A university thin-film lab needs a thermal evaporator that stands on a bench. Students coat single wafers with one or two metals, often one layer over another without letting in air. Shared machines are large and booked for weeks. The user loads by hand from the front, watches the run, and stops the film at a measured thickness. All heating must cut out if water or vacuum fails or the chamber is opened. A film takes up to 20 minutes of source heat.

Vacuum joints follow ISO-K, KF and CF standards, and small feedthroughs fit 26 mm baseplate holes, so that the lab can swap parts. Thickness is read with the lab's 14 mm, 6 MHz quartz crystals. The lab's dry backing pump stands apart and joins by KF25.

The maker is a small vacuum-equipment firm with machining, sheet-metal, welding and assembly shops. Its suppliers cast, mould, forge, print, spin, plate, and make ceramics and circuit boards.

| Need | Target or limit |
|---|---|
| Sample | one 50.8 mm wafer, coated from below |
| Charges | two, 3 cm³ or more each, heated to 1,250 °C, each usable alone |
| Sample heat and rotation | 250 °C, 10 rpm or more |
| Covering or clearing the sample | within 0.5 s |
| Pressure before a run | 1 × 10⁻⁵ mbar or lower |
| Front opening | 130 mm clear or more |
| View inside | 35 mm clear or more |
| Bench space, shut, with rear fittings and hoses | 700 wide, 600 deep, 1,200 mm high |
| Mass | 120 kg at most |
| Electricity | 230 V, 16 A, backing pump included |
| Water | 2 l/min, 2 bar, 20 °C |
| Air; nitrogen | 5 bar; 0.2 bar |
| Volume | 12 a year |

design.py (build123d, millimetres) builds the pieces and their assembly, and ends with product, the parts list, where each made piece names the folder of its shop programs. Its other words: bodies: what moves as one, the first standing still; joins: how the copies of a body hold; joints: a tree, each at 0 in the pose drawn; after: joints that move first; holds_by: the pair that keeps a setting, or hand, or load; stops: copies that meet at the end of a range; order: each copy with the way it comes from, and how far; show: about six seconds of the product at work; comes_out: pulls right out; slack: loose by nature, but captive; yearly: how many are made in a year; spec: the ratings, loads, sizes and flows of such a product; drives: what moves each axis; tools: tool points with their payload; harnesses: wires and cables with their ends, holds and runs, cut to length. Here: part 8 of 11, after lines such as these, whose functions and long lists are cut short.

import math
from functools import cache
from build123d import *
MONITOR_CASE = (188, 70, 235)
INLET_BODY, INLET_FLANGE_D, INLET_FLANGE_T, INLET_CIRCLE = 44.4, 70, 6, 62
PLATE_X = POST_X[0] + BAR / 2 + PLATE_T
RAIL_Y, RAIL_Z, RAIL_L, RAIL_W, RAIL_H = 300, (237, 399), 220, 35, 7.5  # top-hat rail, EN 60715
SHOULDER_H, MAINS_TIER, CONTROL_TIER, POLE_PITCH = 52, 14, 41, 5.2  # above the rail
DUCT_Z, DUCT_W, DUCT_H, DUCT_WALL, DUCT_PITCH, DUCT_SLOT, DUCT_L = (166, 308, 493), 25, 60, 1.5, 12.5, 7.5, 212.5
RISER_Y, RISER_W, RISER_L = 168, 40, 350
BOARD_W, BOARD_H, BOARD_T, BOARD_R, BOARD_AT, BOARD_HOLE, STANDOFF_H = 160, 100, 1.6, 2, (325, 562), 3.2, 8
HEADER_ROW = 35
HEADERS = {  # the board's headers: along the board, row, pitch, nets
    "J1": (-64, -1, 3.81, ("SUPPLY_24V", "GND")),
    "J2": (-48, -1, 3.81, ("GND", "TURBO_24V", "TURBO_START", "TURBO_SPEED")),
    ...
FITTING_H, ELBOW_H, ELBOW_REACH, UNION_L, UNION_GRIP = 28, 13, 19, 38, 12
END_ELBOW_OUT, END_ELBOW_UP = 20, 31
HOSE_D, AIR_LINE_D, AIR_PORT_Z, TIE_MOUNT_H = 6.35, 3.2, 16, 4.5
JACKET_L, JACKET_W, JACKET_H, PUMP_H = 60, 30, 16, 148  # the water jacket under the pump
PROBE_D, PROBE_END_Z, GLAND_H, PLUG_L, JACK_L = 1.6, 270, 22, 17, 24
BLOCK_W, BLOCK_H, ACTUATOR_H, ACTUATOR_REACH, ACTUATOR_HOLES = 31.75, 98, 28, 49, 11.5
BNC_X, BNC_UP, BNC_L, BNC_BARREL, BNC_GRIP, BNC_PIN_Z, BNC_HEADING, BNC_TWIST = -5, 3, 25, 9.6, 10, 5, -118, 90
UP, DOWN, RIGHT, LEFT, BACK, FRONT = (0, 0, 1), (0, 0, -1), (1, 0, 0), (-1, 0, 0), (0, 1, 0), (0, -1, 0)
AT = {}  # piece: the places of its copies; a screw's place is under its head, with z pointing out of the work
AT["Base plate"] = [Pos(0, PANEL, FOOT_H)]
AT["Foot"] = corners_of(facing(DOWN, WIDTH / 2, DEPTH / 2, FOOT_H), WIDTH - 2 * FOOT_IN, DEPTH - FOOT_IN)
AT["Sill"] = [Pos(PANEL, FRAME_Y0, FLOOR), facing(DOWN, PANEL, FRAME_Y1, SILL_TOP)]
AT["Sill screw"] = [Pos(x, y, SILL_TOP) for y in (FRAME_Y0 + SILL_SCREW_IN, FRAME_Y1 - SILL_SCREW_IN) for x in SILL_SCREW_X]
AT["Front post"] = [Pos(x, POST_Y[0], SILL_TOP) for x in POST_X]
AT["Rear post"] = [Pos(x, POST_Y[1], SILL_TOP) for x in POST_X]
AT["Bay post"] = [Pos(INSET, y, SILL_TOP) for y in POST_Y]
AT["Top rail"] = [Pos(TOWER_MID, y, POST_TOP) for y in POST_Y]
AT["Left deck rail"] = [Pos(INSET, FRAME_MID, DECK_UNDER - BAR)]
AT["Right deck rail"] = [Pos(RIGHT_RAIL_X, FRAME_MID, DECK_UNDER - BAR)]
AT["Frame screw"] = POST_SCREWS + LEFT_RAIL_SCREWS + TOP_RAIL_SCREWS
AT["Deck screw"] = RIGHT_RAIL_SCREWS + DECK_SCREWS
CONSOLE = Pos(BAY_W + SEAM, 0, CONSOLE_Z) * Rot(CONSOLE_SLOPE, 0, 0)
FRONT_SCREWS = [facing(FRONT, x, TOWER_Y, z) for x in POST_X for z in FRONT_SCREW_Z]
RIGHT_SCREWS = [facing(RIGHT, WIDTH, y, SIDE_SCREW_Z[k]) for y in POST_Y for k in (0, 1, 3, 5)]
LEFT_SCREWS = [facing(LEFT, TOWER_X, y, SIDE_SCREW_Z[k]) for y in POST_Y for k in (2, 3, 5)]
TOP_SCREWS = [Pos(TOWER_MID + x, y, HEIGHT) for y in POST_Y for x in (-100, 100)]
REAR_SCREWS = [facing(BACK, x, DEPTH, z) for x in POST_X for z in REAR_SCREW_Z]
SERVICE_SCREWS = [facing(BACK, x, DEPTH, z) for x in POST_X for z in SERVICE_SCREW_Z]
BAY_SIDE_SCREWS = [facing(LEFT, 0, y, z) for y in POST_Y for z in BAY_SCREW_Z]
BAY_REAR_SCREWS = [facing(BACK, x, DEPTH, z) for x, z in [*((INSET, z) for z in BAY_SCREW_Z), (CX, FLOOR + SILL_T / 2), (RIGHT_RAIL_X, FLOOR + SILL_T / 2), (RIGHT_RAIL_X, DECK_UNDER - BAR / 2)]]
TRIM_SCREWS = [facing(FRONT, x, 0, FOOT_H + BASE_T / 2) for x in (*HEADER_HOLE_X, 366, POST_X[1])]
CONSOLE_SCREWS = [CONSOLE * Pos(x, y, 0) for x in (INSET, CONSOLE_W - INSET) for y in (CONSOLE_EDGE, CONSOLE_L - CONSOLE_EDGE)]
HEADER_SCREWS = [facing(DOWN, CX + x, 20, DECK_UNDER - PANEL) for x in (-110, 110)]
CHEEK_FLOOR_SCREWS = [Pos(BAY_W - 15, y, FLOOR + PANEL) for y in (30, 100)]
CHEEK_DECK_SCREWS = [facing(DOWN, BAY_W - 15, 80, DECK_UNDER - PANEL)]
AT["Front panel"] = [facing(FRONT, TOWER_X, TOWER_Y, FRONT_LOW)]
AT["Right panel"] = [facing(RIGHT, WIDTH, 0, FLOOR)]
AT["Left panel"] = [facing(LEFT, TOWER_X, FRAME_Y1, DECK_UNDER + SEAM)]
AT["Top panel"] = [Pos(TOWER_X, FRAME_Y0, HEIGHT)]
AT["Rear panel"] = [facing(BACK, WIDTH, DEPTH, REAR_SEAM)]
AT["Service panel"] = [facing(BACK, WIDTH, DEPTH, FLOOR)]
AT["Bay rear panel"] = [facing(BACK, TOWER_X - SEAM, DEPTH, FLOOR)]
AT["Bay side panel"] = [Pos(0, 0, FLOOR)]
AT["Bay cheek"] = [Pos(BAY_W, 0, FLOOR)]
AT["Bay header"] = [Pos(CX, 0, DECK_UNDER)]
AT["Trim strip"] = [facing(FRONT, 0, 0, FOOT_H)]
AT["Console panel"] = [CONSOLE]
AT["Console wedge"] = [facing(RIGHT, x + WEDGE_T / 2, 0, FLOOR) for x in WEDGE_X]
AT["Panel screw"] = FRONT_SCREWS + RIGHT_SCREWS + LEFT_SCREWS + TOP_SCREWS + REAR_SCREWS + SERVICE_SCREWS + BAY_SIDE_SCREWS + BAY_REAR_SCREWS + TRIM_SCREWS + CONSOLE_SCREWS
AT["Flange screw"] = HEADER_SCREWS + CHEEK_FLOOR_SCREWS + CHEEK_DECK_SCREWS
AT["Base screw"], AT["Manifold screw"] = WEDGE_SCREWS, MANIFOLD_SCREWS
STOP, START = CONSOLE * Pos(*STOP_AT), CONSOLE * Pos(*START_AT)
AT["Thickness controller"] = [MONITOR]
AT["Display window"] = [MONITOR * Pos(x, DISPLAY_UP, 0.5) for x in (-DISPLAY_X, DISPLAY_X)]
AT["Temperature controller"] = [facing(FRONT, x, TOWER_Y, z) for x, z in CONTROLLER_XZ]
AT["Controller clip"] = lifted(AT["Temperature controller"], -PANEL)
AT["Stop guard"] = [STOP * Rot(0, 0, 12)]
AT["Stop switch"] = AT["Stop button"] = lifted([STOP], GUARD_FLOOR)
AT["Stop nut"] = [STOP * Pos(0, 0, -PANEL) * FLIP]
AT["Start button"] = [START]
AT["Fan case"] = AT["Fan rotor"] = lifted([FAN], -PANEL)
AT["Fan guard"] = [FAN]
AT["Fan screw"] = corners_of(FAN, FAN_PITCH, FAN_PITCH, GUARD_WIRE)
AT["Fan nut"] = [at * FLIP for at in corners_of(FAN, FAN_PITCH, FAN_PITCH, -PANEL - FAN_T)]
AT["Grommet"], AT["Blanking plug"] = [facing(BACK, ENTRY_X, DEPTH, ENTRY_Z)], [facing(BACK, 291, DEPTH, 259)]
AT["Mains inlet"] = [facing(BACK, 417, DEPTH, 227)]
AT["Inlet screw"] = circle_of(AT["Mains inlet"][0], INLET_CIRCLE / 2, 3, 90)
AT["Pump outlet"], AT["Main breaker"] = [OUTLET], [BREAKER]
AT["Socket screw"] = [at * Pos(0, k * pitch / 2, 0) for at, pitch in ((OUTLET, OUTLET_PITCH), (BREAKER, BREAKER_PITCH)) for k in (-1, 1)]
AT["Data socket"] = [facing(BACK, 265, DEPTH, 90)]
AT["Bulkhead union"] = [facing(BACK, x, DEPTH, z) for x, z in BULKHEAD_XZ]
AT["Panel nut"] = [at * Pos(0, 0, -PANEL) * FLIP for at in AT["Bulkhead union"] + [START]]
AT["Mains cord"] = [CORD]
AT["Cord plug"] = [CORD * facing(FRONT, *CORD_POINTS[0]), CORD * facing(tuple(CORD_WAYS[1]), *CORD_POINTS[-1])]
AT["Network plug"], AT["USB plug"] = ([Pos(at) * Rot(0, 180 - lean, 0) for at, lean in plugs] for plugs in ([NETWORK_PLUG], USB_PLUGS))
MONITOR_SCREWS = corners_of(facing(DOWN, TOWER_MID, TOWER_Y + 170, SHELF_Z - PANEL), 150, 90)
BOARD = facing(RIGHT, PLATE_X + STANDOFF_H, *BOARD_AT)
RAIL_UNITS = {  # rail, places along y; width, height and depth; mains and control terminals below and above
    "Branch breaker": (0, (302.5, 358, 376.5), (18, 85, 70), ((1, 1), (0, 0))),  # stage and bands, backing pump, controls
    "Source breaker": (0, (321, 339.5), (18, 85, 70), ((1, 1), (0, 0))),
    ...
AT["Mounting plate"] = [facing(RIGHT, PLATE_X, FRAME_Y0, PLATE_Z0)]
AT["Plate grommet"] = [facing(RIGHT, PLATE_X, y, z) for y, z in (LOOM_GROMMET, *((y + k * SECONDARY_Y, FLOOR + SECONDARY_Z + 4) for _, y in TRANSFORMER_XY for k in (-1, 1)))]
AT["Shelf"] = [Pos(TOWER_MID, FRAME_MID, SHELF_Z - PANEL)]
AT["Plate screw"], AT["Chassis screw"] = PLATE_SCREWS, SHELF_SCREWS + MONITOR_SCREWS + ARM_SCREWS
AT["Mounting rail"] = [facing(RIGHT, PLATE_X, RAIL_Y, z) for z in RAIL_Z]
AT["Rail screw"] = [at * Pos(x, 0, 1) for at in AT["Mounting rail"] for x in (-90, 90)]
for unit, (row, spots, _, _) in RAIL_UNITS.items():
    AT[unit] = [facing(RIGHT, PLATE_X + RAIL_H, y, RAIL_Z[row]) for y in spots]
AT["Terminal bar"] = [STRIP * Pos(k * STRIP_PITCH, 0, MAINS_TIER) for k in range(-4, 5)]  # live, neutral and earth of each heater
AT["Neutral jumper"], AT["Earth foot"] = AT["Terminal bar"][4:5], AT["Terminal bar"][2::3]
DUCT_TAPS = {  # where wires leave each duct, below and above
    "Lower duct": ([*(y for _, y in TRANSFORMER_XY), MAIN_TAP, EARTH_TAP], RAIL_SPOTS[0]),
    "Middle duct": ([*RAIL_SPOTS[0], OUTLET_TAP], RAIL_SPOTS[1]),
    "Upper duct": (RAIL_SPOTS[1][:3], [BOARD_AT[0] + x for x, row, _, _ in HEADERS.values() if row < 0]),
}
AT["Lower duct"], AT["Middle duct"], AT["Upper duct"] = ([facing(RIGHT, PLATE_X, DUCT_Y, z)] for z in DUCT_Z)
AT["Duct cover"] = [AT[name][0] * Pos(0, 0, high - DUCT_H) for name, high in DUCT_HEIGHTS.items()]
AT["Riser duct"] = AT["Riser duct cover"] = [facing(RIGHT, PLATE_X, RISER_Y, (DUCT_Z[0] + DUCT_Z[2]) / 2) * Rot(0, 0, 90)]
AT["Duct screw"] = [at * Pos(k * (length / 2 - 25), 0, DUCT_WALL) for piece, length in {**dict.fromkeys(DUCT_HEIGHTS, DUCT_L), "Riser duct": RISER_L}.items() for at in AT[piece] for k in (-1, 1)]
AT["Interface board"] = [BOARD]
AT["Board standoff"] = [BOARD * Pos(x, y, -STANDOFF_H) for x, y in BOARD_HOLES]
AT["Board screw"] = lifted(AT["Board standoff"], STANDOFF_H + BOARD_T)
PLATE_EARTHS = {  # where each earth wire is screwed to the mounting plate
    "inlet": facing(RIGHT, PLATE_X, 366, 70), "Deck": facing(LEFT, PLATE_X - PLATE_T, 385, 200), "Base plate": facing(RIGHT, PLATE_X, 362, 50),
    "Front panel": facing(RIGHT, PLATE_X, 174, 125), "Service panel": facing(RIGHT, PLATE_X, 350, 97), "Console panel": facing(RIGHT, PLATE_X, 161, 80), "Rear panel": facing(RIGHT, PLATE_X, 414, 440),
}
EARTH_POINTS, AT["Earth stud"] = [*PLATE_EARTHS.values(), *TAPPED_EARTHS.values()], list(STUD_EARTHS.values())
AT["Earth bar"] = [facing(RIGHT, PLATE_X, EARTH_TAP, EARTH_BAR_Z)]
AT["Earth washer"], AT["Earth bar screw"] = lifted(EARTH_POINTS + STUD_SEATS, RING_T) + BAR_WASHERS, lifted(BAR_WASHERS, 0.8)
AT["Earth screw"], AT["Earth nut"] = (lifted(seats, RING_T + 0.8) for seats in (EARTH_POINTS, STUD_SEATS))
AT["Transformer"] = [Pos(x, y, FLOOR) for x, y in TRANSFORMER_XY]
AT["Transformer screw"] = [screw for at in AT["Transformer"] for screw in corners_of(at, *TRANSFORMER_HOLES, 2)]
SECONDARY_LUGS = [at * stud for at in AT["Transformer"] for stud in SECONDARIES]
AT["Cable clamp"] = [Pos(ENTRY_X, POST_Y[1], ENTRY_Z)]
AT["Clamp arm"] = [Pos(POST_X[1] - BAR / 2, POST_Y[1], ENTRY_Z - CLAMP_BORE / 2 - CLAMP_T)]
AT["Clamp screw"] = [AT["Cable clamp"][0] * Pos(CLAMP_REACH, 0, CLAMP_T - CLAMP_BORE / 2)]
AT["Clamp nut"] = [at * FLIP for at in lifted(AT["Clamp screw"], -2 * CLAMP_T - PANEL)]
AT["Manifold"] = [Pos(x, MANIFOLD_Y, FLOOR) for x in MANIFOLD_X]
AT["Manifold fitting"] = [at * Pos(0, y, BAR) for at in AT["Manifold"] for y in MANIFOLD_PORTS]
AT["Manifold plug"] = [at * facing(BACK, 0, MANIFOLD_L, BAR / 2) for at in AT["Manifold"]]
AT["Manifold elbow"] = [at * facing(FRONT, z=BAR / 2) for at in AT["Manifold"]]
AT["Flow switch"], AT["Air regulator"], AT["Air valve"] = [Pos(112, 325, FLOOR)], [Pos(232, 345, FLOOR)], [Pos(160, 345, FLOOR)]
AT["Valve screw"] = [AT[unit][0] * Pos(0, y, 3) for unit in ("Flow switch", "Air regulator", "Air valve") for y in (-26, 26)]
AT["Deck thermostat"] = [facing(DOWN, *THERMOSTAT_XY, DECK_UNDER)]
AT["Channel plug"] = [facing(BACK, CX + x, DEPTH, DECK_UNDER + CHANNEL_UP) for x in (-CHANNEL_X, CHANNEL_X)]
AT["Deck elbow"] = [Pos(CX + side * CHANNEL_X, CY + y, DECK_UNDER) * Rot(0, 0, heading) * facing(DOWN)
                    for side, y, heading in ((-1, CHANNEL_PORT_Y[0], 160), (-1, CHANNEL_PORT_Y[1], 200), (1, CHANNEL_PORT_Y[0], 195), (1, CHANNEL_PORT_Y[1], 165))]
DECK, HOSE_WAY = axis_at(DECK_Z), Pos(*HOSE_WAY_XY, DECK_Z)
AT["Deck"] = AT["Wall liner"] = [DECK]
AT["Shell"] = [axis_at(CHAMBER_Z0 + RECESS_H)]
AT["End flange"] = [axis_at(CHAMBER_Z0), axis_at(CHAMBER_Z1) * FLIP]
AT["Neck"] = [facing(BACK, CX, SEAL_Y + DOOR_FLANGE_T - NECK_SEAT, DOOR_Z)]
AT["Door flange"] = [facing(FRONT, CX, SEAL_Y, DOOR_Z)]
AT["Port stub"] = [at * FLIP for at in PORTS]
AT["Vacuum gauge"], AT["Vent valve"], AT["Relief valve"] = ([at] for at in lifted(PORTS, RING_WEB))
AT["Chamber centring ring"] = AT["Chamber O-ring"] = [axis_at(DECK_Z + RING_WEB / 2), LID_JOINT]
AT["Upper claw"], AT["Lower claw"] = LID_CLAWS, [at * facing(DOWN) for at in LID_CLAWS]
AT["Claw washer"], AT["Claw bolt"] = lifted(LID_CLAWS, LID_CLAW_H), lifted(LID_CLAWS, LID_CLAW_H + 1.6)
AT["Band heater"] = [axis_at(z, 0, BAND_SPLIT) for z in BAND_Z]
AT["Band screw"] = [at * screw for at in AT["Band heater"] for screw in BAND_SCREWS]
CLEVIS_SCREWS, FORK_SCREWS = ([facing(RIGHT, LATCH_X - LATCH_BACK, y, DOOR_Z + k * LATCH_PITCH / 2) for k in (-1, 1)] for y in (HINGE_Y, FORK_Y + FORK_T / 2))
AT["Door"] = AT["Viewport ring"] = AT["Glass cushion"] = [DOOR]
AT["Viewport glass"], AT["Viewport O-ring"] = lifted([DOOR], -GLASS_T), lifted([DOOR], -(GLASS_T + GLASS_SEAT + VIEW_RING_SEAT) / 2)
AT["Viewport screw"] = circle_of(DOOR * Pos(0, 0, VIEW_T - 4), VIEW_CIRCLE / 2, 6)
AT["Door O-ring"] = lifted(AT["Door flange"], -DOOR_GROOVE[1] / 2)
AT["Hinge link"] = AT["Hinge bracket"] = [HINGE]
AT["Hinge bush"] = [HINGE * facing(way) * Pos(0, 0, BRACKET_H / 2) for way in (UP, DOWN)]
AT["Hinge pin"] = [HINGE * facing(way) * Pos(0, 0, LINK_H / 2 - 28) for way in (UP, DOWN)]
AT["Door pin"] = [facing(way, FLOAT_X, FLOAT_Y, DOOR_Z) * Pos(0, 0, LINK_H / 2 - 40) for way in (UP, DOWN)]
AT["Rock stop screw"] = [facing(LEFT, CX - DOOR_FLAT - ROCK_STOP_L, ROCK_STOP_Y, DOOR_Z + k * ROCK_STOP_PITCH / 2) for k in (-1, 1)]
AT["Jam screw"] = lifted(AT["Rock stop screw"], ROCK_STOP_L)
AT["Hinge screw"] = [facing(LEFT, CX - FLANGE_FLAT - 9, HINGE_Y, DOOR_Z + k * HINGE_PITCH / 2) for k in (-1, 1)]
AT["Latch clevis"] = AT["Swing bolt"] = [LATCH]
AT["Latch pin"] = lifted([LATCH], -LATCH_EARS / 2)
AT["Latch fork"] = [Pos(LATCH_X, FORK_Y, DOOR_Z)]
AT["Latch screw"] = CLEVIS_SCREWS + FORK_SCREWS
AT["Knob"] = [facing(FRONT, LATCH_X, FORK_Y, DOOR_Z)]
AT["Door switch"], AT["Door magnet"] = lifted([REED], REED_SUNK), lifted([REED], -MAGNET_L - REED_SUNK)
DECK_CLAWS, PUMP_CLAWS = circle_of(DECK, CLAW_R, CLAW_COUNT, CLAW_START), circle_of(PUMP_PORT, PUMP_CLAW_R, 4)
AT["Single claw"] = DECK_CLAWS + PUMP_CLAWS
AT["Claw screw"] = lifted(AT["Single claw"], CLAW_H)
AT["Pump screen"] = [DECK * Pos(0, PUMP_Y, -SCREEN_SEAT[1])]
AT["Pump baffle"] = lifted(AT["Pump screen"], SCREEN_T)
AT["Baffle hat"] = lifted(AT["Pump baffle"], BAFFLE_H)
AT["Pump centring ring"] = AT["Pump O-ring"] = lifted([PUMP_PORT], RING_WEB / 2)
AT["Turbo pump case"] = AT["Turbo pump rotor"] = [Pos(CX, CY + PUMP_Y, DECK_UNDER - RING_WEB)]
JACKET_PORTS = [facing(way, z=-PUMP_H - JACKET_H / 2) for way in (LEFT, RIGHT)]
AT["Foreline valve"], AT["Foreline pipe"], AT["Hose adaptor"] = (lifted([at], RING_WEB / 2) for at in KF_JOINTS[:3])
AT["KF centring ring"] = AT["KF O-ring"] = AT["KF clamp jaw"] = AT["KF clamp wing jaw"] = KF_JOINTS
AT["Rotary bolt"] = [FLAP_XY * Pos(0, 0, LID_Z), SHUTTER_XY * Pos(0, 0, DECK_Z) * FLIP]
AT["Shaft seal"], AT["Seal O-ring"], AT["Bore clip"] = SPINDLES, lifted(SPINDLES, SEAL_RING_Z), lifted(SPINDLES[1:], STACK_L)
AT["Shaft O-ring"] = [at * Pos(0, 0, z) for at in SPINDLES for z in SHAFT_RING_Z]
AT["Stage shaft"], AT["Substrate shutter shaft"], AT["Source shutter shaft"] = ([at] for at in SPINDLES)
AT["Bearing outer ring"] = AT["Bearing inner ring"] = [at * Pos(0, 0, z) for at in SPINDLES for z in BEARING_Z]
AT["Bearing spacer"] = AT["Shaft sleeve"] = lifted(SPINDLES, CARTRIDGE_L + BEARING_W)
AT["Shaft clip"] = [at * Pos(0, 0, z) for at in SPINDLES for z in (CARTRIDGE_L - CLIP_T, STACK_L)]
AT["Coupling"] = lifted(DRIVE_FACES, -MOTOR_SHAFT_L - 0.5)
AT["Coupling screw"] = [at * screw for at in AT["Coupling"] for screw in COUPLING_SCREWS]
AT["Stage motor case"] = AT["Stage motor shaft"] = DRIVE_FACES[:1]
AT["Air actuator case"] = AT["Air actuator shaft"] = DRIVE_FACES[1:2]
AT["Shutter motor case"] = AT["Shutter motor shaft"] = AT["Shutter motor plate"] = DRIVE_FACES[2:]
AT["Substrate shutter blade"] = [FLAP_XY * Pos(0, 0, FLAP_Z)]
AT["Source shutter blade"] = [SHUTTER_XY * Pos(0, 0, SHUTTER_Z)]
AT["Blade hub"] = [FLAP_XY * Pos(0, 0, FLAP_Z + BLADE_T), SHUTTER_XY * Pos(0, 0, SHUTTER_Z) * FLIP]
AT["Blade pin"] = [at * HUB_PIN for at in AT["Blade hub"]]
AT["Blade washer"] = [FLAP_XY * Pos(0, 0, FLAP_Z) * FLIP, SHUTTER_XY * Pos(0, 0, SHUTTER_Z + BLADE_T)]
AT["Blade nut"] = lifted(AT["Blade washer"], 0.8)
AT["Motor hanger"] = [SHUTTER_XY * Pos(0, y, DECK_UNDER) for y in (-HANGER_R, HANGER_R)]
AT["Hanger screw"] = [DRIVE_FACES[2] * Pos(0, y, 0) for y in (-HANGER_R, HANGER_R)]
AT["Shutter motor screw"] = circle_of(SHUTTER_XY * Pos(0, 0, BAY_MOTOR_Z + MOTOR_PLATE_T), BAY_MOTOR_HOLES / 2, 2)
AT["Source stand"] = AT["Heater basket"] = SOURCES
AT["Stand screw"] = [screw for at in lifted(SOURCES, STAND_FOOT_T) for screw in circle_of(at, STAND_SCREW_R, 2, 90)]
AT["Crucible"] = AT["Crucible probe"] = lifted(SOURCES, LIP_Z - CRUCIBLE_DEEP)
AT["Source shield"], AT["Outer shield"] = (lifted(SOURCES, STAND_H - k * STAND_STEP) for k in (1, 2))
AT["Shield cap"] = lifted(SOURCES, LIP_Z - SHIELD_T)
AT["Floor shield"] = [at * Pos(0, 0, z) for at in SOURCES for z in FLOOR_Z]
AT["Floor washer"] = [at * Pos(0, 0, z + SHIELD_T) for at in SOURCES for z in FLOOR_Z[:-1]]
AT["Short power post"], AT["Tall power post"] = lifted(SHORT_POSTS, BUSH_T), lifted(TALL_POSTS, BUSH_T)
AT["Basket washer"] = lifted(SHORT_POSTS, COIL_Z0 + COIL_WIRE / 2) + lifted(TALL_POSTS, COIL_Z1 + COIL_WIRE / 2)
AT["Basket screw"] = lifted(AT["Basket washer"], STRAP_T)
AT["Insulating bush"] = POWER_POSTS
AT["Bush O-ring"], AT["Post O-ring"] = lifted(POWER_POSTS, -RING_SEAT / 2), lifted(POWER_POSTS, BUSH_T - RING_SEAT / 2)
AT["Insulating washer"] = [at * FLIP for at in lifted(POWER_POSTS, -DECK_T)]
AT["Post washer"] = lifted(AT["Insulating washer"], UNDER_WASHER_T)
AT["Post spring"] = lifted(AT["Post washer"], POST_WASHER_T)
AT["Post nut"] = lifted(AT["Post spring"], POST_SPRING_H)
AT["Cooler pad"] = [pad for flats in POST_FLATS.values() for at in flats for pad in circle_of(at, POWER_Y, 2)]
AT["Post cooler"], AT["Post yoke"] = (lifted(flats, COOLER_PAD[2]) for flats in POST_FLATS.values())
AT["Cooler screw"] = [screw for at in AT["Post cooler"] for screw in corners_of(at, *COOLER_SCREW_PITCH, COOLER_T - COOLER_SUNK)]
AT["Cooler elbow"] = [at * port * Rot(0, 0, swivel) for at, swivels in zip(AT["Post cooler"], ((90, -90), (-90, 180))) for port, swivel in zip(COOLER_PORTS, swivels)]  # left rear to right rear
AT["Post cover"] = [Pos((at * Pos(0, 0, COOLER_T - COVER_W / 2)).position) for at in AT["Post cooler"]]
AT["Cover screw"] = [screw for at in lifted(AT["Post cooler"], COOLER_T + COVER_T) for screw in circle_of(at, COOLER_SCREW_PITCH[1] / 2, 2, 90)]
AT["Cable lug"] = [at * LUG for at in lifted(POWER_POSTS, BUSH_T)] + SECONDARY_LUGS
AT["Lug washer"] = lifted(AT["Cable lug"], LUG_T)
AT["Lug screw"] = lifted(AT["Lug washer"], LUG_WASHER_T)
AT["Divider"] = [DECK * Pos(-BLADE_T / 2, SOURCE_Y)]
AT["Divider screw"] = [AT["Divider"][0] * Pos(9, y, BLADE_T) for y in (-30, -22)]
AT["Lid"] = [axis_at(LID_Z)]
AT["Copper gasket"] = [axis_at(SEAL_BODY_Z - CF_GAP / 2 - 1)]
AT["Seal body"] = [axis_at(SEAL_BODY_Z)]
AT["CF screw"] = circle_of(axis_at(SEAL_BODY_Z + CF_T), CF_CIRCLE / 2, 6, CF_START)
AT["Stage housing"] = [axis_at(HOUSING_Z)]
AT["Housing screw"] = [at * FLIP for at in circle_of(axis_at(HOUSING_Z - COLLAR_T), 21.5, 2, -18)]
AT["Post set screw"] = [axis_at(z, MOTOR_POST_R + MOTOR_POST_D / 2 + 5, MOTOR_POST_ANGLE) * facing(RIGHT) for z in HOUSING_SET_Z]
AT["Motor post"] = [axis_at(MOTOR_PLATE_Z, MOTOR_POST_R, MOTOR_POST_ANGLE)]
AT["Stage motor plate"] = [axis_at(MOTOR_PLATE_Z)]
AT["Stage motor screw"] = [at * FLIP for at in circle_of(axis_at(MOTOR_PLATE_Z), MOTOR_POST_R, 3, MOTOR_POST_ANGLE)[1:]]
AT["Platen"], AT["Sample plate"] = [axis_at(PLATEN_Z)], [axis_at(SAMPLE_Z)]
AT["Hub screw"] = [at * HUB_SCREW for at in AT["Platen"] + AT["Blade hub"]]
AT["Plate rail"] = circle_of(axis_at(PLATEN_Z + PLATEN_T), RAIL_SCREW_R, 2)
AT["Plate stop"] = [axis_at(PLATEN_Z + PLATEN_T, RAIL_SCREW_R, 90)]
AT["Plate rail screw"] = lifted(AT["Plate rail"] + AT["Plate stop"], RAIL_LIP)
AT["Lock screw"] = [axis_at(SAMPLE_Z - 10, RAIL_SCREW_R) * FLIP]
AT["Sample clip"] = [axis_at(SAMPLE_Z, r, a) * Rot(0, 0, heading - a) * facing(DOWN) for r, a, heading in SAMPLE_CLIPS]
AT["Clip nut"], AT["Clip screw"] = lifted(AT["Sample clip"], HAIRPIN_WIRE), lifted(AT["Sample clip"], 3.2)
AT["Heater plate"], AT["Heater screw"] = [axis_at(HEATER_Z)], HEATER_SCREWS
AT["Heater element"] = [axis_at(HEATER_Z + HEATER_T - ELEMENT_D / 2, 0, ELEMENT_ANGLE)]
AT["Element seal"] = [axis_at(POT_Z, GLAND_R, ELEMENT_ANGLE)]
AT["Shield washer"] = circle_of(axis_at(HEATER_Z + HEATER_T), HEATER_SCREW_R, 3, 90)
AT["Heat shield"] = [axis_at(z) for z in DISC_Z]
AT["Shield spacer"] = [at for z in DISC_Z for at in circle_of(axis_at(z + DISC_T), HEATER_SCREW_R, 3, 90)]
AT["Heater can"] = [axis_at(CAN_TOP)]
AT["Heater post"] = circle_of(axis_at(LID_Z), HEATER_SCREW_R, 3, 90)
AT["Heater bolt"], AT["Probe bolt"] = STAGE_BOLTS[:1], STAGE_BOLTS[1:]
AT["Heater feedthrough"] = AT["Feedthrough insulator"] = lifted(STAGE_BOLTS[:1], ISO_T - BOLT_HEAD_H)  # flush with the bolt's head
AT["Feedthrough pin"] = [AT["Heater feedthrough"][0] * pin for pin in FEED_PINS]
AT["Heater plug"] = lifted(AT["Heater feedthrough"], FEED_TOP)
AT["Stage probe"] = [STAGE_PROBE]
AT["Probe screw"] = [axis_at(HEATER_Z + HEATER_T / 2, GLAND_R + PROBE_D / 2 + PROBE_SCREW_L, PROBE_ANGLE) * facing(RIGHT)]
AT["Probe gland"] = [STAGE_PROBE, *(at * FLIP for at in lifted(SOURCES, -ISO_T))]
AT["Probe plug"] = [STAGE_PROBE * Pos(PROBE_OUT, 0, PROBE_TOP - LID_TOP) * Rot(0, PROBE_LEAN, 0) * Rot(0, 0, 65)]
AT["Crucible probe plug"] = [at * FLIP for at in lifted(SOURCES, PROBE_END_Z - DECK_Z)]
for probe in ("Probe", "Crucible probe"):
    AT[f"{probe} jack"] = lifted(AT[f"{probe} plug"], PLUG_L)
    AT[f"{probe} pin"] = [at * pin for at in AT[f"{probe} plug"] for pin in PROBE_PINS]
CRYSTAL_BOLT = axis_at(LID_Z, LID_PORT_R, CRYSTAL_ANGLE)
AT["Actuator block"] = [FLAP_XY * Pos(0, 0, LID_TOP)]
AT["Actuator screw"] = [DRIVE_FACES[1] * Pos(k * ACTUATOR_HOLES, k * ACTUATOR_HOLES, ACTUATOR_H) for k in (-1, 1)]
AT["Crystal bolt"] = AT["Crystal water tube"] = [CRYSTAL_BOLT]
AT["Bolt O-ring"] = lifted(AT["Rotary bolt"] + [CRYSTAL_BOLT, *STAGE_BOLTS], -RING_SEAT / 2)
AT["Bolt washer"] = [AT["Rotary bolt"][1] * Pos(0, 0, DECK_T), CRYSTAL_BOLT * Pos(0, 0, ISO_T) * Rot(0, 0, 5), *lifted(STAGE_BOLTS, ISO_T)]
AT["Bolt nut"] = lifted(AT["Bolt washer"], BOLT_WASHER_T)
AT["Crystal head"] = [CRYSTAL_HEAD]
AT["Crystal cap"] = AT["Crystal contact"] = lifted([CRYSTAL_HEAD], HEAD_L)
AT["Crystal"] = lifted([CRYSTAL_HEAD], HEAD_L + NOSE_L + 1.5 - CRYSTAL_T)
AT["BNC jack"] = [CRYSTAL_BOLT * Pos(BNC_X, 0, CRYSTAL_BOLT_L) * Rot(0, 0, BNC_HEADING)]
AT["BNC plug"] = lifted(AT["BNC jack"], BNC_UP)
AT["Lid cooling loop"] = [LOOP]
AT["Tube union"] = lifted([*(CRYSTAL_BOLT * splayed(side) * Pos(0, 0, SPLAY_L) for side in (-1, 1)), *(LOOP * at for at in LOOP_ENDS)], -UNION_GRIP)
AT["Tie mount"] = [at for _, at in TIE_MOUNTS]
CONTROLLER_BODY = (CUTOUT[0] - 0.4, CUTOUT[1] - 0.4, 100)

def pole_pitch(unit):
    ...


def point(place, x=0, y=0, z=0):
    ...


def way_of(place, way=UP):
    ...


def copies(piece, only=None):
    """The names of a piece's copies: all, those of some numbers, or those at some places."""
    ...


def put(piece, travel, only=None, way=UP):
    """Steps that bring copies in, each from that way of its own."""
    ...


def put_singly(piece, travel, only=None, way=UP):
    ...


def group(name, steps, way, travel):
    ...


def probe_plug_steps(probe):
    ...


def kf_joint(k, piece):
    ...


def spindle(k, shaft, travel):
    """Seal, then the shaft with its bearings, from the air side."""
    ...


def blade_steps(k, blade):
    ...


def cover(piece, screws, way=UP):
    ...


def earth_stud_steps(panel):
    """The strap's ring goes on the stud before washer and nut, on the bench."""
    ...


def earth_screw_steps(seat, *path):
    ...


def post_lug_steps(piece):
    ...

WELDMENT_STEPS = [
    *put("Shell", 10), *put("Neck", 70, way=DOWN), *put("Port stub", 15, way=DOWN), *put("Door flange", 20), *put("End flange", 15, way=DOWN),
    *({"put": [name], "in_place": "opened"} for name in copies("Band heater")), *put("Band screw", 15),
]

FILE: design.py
DOOR_STEPS = [
    *put("Door", 10), *put("Door magnet", 10), *put("Viewport O-ring", 12), *put("Viewport glass", 12), *put("Glass cushion", 10), *put("Viewport ring", 10), *put("Viewport screw", 20),
    *put("Latch fork", 15, way=RIGHT), *put("Latch screw", 30, FORK_SCREWS), *put("Hinge link", 20, way=LEFT), *put("Door pin", 45),
]
CHAMBER_STEPS = [
    *put("Wall liner", 100), *put("Chamber centring ring", 250, [1]), *put("Chamber O-ring", 250, [1]), *group("chamber", WELDMENT_STEPS, UP, 250),
    *put_singly("Single claw", 25, DECK_CLAWS), *put_singly("Claw screw", 35, range(1, 7)),
    *kf_joint(4, "Vacuum gauge"), *kf_joint(5, "Vent valve"), *kf_joint(6, "Relief valve"), *put("Tie mount", 10, [11, 12]),
    *put("Hinge bracket", 15, way=LEFT), *put("Hinge screw", 45), *put("Hinge bush", 15), *put("Door O-ring", 10), *put("Door switch", 25, way=DOWN),
    *put("Latch clevis", 15, way=RIGHT), *put("Latch screw", 30, CLEVIS_SCREWS), *put("Swing bolt", 25, way=FRONT), *put("Latch pin", 25),
    *group("door", DOOR_STEPS, FRONT, 60), *put("Hinge pin", 35), *put("Knob", 30), *put("Rock stop screw", 35), *put("Jam screw", 25),
]
CRYSTAL_STEPS = [
    *put("Crystal bolt", 10), *put("Crystal water tube", 190, way=DOWN), *put("Crystal head", 15), *put("BNC jack", 55),
    *put("Crystal contact", 25), *put("Crystal", 10), *put("Crystal cap", 12), *put("Bolt O-ring", 190, [3]),
]
PLATEN_STEPS = [
    *put("Platen", 10), *put("Plate rail", 12, way=RIGHT), *put("Plate stop", 10), *put("Plate rail screw", 10),
    *group("sample plate", [*put("Sample plate", 10), *put("Sample clip", 10), *put("Clip nut", 10), *put("Clip screw", 10)], FRONT, 70), *put("Lock screw", 10),
]
LID_STEPS = [
    *put("Lid", 10), *put("Lid cooling loop", 10), *put("Tie mount", 10, [13]), *put("Bolt O-ring", 10, [4, 5], DOWN),
    *group("heater bolt", [*put("Heater bolt", 10), {"put": ["Heater feedthrough-1", "Feedthrough insulator-1", *copies("Feedthrough pin")], "from": UP, "travel": 60}], DOWN, 55),
    *group("probe bolt", [*put("Probe bolt", 10), *put("Probe gland", 30, [1])], DOWN, 55),
    *put("Bolt washer", 40, [3, 4]), *put("Bolt nut", 40, [3, 4]),
    *put("Bolt O-ring", 10, [1], DOWN), *put("Rotary bolt", 55, [1], DOWN),
    *put("Copper gasket", 10), *put("Seal body", 10), *put_singly("CF screw", 25),
    *spindle(2, "Substrate shutter shaft", 200), *put("Actuator block", 105), *put("Coupling", 30, [2]),
    {"put": ["Air actuator case-1", "Air actuator shaft-1"], "from": UP, "travel": 25}, *put("Actuator screw", 40), *put("Coupling screw", 20, [3, 4]),
    *spindle(1, "Stage shaft", 200), *put("Stage housing", 125), *put("Housing screw", 15), *put("Coupling", 15, [1]),
    *group("stage motor", [{"put": ["Stage motor case-1", "Stage motor shaft-1"]}, *put("Stage motor plate", 25, way=DOWN), *put("Stage motor screw", 15), *put("Motor post", 15, way=DOWN)], UP, 70),
    *put("Post set screw", 10), *put("Coupling screw", 6, [1, 2]),
    *put("Heater post", 10, way=DOWN), *put("Heater can", 100, way=DOWN),
    *(step for k in (3, 2, 1) for step in (*put("Shield spacer", 60, range(3 * k - 2, 3 * k + 1), DOWN), *put("Heat shield", 100, [k], DOWN))),
    *group("heater", [*put("Heater plate", 10), *put("Heater element", 10), *put("Element seal", 20), *put("Shield washer", 10)], DOWN, 150), *put("Heater screw", 55),
    {"group": "crystal head", "steps": CRYSTAL_STEPS}, {"put": ["@crystal head"], "path": [[0, 0, -41], way_of(CRYSTAL_BOLT, (2.6, 0, 0)), [0, 0, -250]]},
    *put("Bolt washer", 160, [2]), *put("Bolt nut", 160, [2]), *put("Tube union", 15),
    {**put("BNC plug", 15)[0], "turn": {"at": point(AT["BNC plug"][0]), "axis": DOWN, "angle": BNC_TWIST}},
    *put("Heater plug", 25), *put("Stage probe", 150), *put("Probe screw", 10), *probe_plug_steps("Probe"),
    *group("platen", PLATEN_STEPS, DOWN, 40), *put("Hub screw", 8, [1]), *blade_steps(1, "Substrate shutter blade"),
]
FRONT_STEPS = [
    *cover("Left panel", LEFT_SCREWS), *put("Tie mount", 10, [10]), *group("front panel", earth_stud_steps("Front panel"), UP, 60), *put("Panel screw", 12, FRONT_SCREWS), *earth_screw_steps(PLATE_EARTHS["Front panel"]),
    *put("Thickness controller", 240), *put("Display window", 10), *put("Chassis screw", 12, MONITOR_SCREWS), *put("Temperature controller", 110), *put("Controller clip", 100, way=DOWN),
]

COVER_STEPS = [  # each is wired while it is held off its place
    *group("console", [*earth_stud_steps("Console panel"), *put("Stop guard", 10), {"put": ["Stop switch-1", "Stop button-1"], "from": way_of(STOP), "travel": 85}, *put("Stop nut", 45), *put("Start button", 25), *put("Panel nut", 25, [5])], way_of(CONSOLE), 50),
    *put("Panel screw", 12, CONSOLE_SCREWS), *earth_screw_steps(PLATE_EARTHS["Console panel"]), *cover("Trim strip", TRIM_SCREWS),
    *group("service panel", [*earth_stud_steps("Service panel"), *put("Mains inlet", 15, way=DOWN), *put("Inlet screw", 12), *put("Pump outlet", 15, way=DOWN), *put("Main breaker", 25, way=DOWN), *put("Socket screw", 12)], BACK, 55),
    *put("Panel screw", 12, SERVICE_SCREWS), *(step for wire, y in (("inlet", 19), ("Service panel", 35)) for step in earth_screw_steps(PLATE_EARTHS[wire], [58, 0, 0], [0, y, 0], [230, 0, 0])),
    *group("rear panel", [*earth_stud_steps("Rear panel"), *put("Grommet", 12), {"put": ["Fan case-1", "Fan rotor-1"], "from": FRONT, "travel": 20}, *put("Fan guard", 10), *put("Fan screw", 40), *put("Fan nut", 10)], BACK, 40),
    *put("Panel screw", 12, REAR_SCREWS), *earth_screw_steps(PLATE_EARTHS["Rear panel"], [60, 0, 0], [0, -30, 0], [230, 0, 0]), *put("Network plug", 10, way=FRONT), *put("USB plug", 10),
    {"put": ["Duct cover-1"], "path": [[20, 0, 0], [0, 0, 10], [220, 0, 0]]}, *put("Duct cover", 20, [2, 3]), {"put": ["Riser duct cover-1"], "path": [[100, 0, 0], [0, 15, 0], [130, 0, 0]]},
    *cover("Top panel", TOP_SCREWS), *cover("Bay side panel", BAY_SIDE_SCREWS, LEFT), *cover("Right panel", RIGHT_SCREWS),
]
BAY_STEPS = [
    *put("Bay cheek", 135, way=FRONT), *put("Flange screw", 15, CHEEK_FLOOR_SCREWS), {"put": copies("Flange screw", CHEEK_DECK_SCREWS), "path": [[0, 0, -40], [-30, 0, 0], [0, -100, 0]]},
    *put("Bay header", 35, way=FRONT), *put("Flange screw", 15, HEADER_SCREWS),
    *group("bay rear panel", [*put("Bay rear panel", 10), *put("Blanking plug", 12), *put("Data socket", 30), *put("Bulkhead union", 25), *put("Panel nut", 25, [1, 2, 3, 4])], BACK, 65),
    *put("Panel screw", 12, BAY_REAR_SCREWS), *kf_joint(3, "Hose adaptor"),
]
WIRING_STEPS = [  # the lugs come crimped on their cables
    *post_lug_steps("Cable lug"),
    *({"put": [name], "path": [[-20, 0, 0], [0, 0, -2], [-135, 0, 0], [0, -380, 0]]} for name in copies("Cable lug", SECONDARY_LUGS)),
    *post_lug_steps("Lug washer"), *post_lug_steps("Lug screw"), *({"put": copies(piece)[4:], "path": [[0, 0, 48], [220, 0, 0]]} for piece in ("Lug washer", "Lug screw")),
    {"put": copies("Post cover"), "path": [[0, 0, -40], [0, -220, 0]]}, *post_lug_steps("Cover screw"),
]

# ---------------------------------------------------------------- hoses and cables

LAID_AFTER = "Lug screw-5"  # console, top, rear and side panels and the ducts' covers are still off
FEED, RETURN = 1, 2  # the two manifolds


def end(piece, copy, by, at, out=UP, **more):
    """Where a line meets a copy, in that piece's coordinates."""
    place = AT[piece][copy - 1]
    return {"on": f"{piece}-{copy}", "by": by, "at": point(place, *at), "out": way_of(place, out), **more}


def manifold_end(manifold, port):
    """Port 0 is the elbow in the front end."""
    if port == 0:
        return end("Manifold elbow", manifold, "fitting", (0, END_ELBOW_UP, END_ELBOW_OUT), BACK)
    return end("Manifold fitting", 3 * (manifold - 1) + port, "fitting", (0, 0, FITTING_H))


def elbow_end(k, piece="Deck elbow"):
    return end(piece, k, "fitting", (ELBOW_REACH, 0, ELBOW_H), RIGHT)


def jacket_end(k):
    return end("Turbo pump case", 1, "fitting", point(JACKET_PORTS[k - 1], z=JACKET_L / 2 + 10), way_of(JACKET_PORTS[k - 1]))


def bulkhead_end(k):
    return end("Bulkhead union", k, "fitting", (0, 0, -20), DOWN)


def union_end(k):
    return end("Tube union", k, "fitting", (0, 0, UNION_L))


def tied(k, d):
    """A line of that diameter on a tie mount."""
    place = AT["Tie mount"][k - 1]
    return {"tie": f"Tie mount-{k}", "at": point(place, z=TIE_MOUNT_H + d / 2), "along": way_of(place, RIGHT)}


def run(start, length, *way, **more):
    return {"via": [start, length, *way], **more}


def hose(start, finish):
    return {"kind": "white PE hose", "d": HOSE_D, "from": start, "to": finish}


def air_line(start, finish):
    return {"kind": "red PU hose", "d": AIR_LINE_D, "from": start, "to": finish}


def cable(kind, d, start, finish, amps, **cores):
    return {"kind": kind, "d": d, "from": start, "to": finish, "cores": [[net, str(k), str(k), colour, amps] for k, (net, colour) in enumerate(cores.items(), 1)]}


def single_hose(name, start, finish, length, *way):
    return {"name": name, "after": LAID_AFTER, "ends": {"a": start, "b": finish}, "runs": [run("a", length, *way, "b")], "cables": [hose("a", "b")]}


BAY_HOSES = [
    single_hose("Water in", bulkhead_end(1), manifold_end(FEED, 3), 212, (50, 380, 240), (32, 352, 195), (22, 344, 130)),
    single_hose("Pump jacket feed", manifold_end(FEED, 1), jacket_end(1), 160, (25, 249, 125), (48, 246, 152), (90, 241, 157)),
    single_hose("Right cooler feed", jacket_end(2), elbow_end(4, "Cooler elbow"), 128, (234, 239, 164), (245, 234, 192), (242, 225, 235)),
    {**single_hose("Left cooler feed", elbow_end(3, "Cooler elbow"), elbow_end(2, "Cooler elbow"), 105), "after": "Cooler screw-8"},
    single_hose("Left channel feed", elbow_end(1, "Cooler elbow"), elbow_end(2), 168, (52, 234, 282), (44, 265, 289), (66, 302, 300)),
    single_hose("Left channel return", elbow_end(1), manifold_end(RETURN, 0), 352, (78, 92, 302), (55, 122, 294), (40, 160, 272), (18, 186, 215), (32, 198, 155), (51, 202, 108)),
    single_hose("Right channel feed", manifold_end(FEED, 2), elbow_end(4), 335, (23, 300, 150), (55, 328, 225), (112, 348, 278), (160, 343, 301)),
    single_hose("Return to flow switch", manifold_end(RETURN, 3), end("Flow switch", 1, "fitting", (0, -12, 45)), 157, (58, 342, 118), (83, 329, 140), (109, 315, 118)),
    single_hose("Water out", end("Flow switch", 1, "fitting", (0, 12, 45)), bulkhead_end(2), 215, (111, 338, 130), (104, 352, 195), (97, 380, 240)),
    single_hose("Air in", bulkhead_end(3), end("Air regulator", 1, "fitting", (28, 0, AIR_PORT_Z), RIGHT), 312, (104, 386, 130), (135, 376, 128), (228, 374, 124), (268, 364, 116), (300, 354, 85), (289, 346, 55)),
    single_hose("Air to valve", end("Air regulator", 1, "fitting", (-28, 0, AIR_PORT_Z), LEFT), end("Air valve", 1, "fitting", (19, 0, AIR_PORT_Z), RIGHT), 25),
]
LID_HOSES = {
    "name": "Lid hoses", "after": LAID_AFTER,
    "ends": {
        "channel": elbow_end(3), "loop in": union_end(3), "loop out": union_end(4), "loop return": manifold_end(RETURN, 1),
        "crystal feed": manifold_end(FEED, 0), "crystal in": union_end(1), "crystal out": union_end(2), "crystal return": manifold_end(RETURN, 2),
        "nitrogen": bulkhead_end(4), "vent": end("Vent valve", 1, "fitting", (0, 0, 60)),
        "valve a": end("Air valve", 1, "fitting", (0, -8, 40)), "valve b": end("Air valve", 1, "fitting", (0, 8, 40)),
        "open": end("Air actuator case", 1, "fitting", (-ACTUATOR_REACH, 0, ACTUATOR_H / 2), LEFT),
        "shut": end("Air actuator case", 1, "fitting", (ACTUATOR_REACH, 0, ACTUATOR_H / 2), RIGHT),
    },
    "holds": {
        "rail": tied(1, HOSE_D), "shut tie": tied(13, AIR_LINE_D),
        "bay": {"at": point(HOSE_WAY, z=-35), "along": UP}, "low": {"at": (238, 398, 480), "along": UP},
        "top": {"at": (270, 418, 640), "along": (0.25, 0.3, 0.9)}, "left": {"at": (262, 442, 735), "along": (-0.65, -0.1, 0.75)},
    },
    "runs": [
        run("channel", 574, (168, 58, 294), (147, 52, 258), (135, 52, 215), (136, 54, 172), (160, 57, 124), (198, 59, 88), (240, 61, 70), (284, 66, 86), (304, 80, 136), (310, 105, 188), (312, 135, 246), "rail"),
        run("rail", 276, (303, 215, 290), (284, 290, 255), (260, 355, 246), (242, 387, 268), "bay"),
        run("crystal feed", 444, (22, 206, 150), (45, 222, 215), (85, 270, 250), (140, 316, 266), (200, 356, 264), (231, 384, 272), "bay"),
        run("loop return", 377, (57, 252, 150), (76, 276, 215), (125, 326, 256), (190, 366, 262), (230, 387, 272), "bay"),
        run("crystal return", 354, (58, 299, 150), (80, 320, 215), (125, 355, 255), (188, 380, 260), (229, 390, 272), "bay"),
        run("nitrogen", 362, (64, 378, 132), (100, 360, 135), (175, 358, 138), (228, 372, 162), (243, 390, 225), "bay"),
        run("valve a", 280, (168, 337, 103), (220, 340, 130), (252, 360, 185), (250, 388, 245), "bay"),
        run("valve b", 285, (168, 352, 103), (223, 352, 128), (256, 370, 183), (252, 394, 245), "bay"),
        run("bay", 181, point(HOSE_WAY, z=20), "low", cover="ties"),
        run("low", 119, (236, 398, 540), (230, 387, 567), "vent"),
        run("low", 167, (251, 402, 560), "top", cover="ties"),
        run("top", 200, (270, 436, 692), (225, 412, 712), "loop in"),
        run("top", 107, (282, 438, 695), "left", cover="ties"),
        run("left", 296, (195, 434, 757), (100, 410, 732), (55, 365, 710), "loop out"),
        run("top", 732, (298, 440, 730), (312, 400, 833), (328, 365, 910), (342, 330, 975), (349, 298, 1020), (342, 272, 1045), (318, 247, 1050), (292, 221, 1022), (269, 186, 982), (254, 157, 933), "crystal in"),
        run("left", 526, (212, 420, 815), (186, 385, 900), (178, 340, 970), (186, 295, 1005), (206, 259, 1001), (224, 230, 979), (243, 202, 935), "crystal out"),
        run("left", 392, (232, 424, 754), (175, 408, 744), (105, 388, 740), (68, 364, 756), (57, 338, 784), (63, 308, 808), (82, 276, 819), "open"),
        run("left", 240, (228, 426, 752), (188, 378, 742), (168, 318, 721), "shut tie", 203, (225, 250, 718), (265, 245, 742), (278, 250, 775), (252, 255, 810), "shut"),
    ],
    "cables": [
        hose("channel", "loop in"), hose("loop out", "loop return"), hose("crystal feed", "crystal in"), hose("crystal out", "crystal return"), hose("nitrogen", "vent"),
        air_line("valve a", "open"), air_line("valve b", "shut"),
    ],
}

MAINS_X, CONTROL_X = PLATE_X + RAIL_H + MAINS_TIER, PLATE_X + RAIL_H + CONTROL_TIER  # mains lie at the bottom of the ducts, control wires at the top
PROBE_X, PROBE_Y = (MAINS_X + CONTROL_X) / 2, RISER_Y - 12
RING_UP = 2.5  # a ring terminal's wire, above its seat
EARTH_X = PLATE_X + RING_UP
BELOW, ABOVE, WIRE_BEND, TRUNK_BEND = -1, 1, 12, 21
CABLE_BENDS = {"J7": 17}  # a screened cable is stiffer than single wires
STANDS_OUT = {"ferrule": 5, "screw": 2, "ring M4": 11, "pluggable 3.81 4": 10, "M12 power 4": 40}
PLUG_TOP = {3.81: 19.2, 2.5: 9.8}  # above the board, by the header's pitch
BROWN, BLUE, EARTH = "brown", "blue", "green-yellow"


def terminals(unit, copy, side, tier=MAINS_TIER, aside=0):
    """A row of a rail unit's terminals, numbered toward the rear."""
    return end(unit, copy, "ferrule", (aside * pole_pitch(unit), side * RAIL_UNITS[unit][2][1] / 2, tier), (0, side, 0), row=BACK, pitch=pole_pitch(unit))


def header(ref):
    return {"board": "Interface board-1", "ref": ref, "keyed": "coding keys and a label"}


def controller_end(k, x, by="ferrule", pitch=3.5):
    return end("Temperature controller", k, by, (x, 0, -CONTROLLER_BODY[2]), DOWN, row=RIGHT, pitch=pitch)


def monitor_end(by, x, y):
    """An angled plug at the back of the thickness controller."""
    return end("Thickness controller", 1, by, (x, y, -MONITOR_CASE[2]), DOWN, row=RIGHT, exit=DOWN)


def earth_end(seat, copy, out, **more):
    return {"on": copy, "by": "ring M4", "at": point(seat), "out": out, "row": way_of(seat), **more}


def plate_earth(wire, out, **more):
    return earth_end(PLATE_EARTHS[wire], "Mounting plate-1", out, **more)


def probe_end(probe, k):
    return end(f"{probe} jack", k, "lead", (0, 0, JACK_L))


def tip(stop):
    """Where the free length starts at an end or a hold."""
    if "board" in stop:
        x, row, pitch, _ = HEADERS[stop["ref"]]
        return Vector(point(BOARD, x, row * HEADER_ROW, BOARD_T + PLUG_TOP[pitch]))
    lift = Vector(stop["row"]) * RING_UP if stop.get("by") == "ring M4" else Vector()
    return Vector(stop["at"]) + Vector(stop.get("out", UP)) * STANDS_OUT.get(stop.get("by"), 0) + lift


def rounded(corners, radius):
    """Points along a line whose corners are bent to that radius, as far as their legs allow."""
    turns = [math.radians((b - a).get_angle(c - b)) for a, b, c in zip(corners, corners[1:], corners[2:])]
    needs = [0, *(radius * math.tan(turn / 2) for turn in turns), 0]
    shares = [min((b - a).length / (p + q + 1e-9), 1) for a, b, p, q in zip(corners, corners[1:], needs, needs[1:])]
    points = [corners[0]]
    for k, turn in enumerate(turns, 1):
        back, on = ((corners[k + step] - corners[k]).normalized() for step in (-1, 1))
        leg = needs[k] * min(shares[k - 1], shares[k])
        points += [corners[k] + back * leg, corners[k] + (back + on) * (leg * math.tan(turn / 4) / (2 * math.sin(turn / 2) + 1e-9)), corners[k] + on * leg]
    return [*points, corners[-1]]


def way(start, *corners_and_finish, radius=WIRE_BEND, **more):
    """A run that is dressed by hand round its corners."""
    return start, corners_and_finish[:-1], corners_and_finish[-1], radius, more


def loom(name, ends, holds, ways, runs=(), **contents):
    stops, runs = {**ends, **holds}, list(runs)
    for start, corners, finish, radius, more in ways:
        points = rounded([tip(stops[start]), *map(Vector, corners), tip(stops[finish])], radius)
        length = math.ceil(sum((b - a).length for a, b in zip(points, points[1:])) + 0.04 * radius * len(corners))
        between = [b for a, b in zip(points, points[1:-1]) if min((b - a).length, (b - points[-1]).length) > 2]
        runs.append(run(start, length, *([round(v, 1) for v in p] for p in between), finish, **{"dressed": True, **more}))
    return {"name": name, "after": LAID_AFTER, "ends": ends, "holds": holds, "runs": runs, **contents}

def ducted(k, x, root, ends, taps):
    """Breakouts and ways from the riser along a duct; taps names each end that it serves, with its corners outside the duct."""
    z, inside = DUCT_Z[k - 1], {"in": f"{list(DUCT_TAPS)[k - 1]}-1"}
    spots = sorted((corners[0][1] if corners else tip(ends[name]).Y, name) for name, corners in taps.items())
    holds, ways, last, corner = {}, [], root, [(x, RISER_Y, z)]
    for y, name in spots:
        if name != spots[-1][1] and (corner or y - WIRE_BEND - holds[last]["at"][1] > 12):
            fork = f"duct {k} fork {len(holds) + 1}"
            holds[fork] = {"at": (x, y - WIRE_BEND, z), "along": BACK}
            ways.append(way(last, *corner, fork, radius=TRUNK_BEND, **({"in": "Riser duct-1"} if corner else inside)))
            last, corner = fork, []
        ways.append(way(last, (x, y, z), *taps[name], name, radius=CABLE_BENDS.get(name, WIRE_BEND)))
    return holds, ways


def wires(net, size, amps, *pins):
    """A chain of wires from pin to pin."""
    return [[net, a, b, size, amps] for a, b in zip(pins, pins[1:])]


def mains_feed():
    ends = {
        "inlet": end("Mains inlet", 1, "ferrule", (-INLET_BODY / 2, 0, -34), LEFT, row=UP, pitch=POLE_PITCH),
        "breaker": end("Main breaker", 1, "ferrule", (0, -18, -45), DOWN, row=RIGHT, pitch=12), "earth": plate_earth("inlet", FRONT, after="@service panel"),
    }
    ways = [way("inlet", (457, 397.8, 227), (457, 397.8, 200), (457, 366, 160), "fork"), way("fork", (457, 366, 87), (417, 362, 87), "breaker"), way("fork", (457, 366, 70), (430, 338, 70), (EARTH_X, 338, 70), "earth")]
    return loom("Mains feed", ends, {"fork": {"at": (457, 366, 105), "along": DOWN}}, ways, after="Main breaker-1", wires=[
        ["L_IN", "inlet.1", "breaker.1", f"2.5 mm2 {BROWN}", 11.3], ["N_IN", "inlet.2", "breaker.2", f"2.5 mm2 {BLUE}", 11.3], ["PE", "inlet.3", "earth.1", f"2.5 mm2 {EARTH}"],
    ])
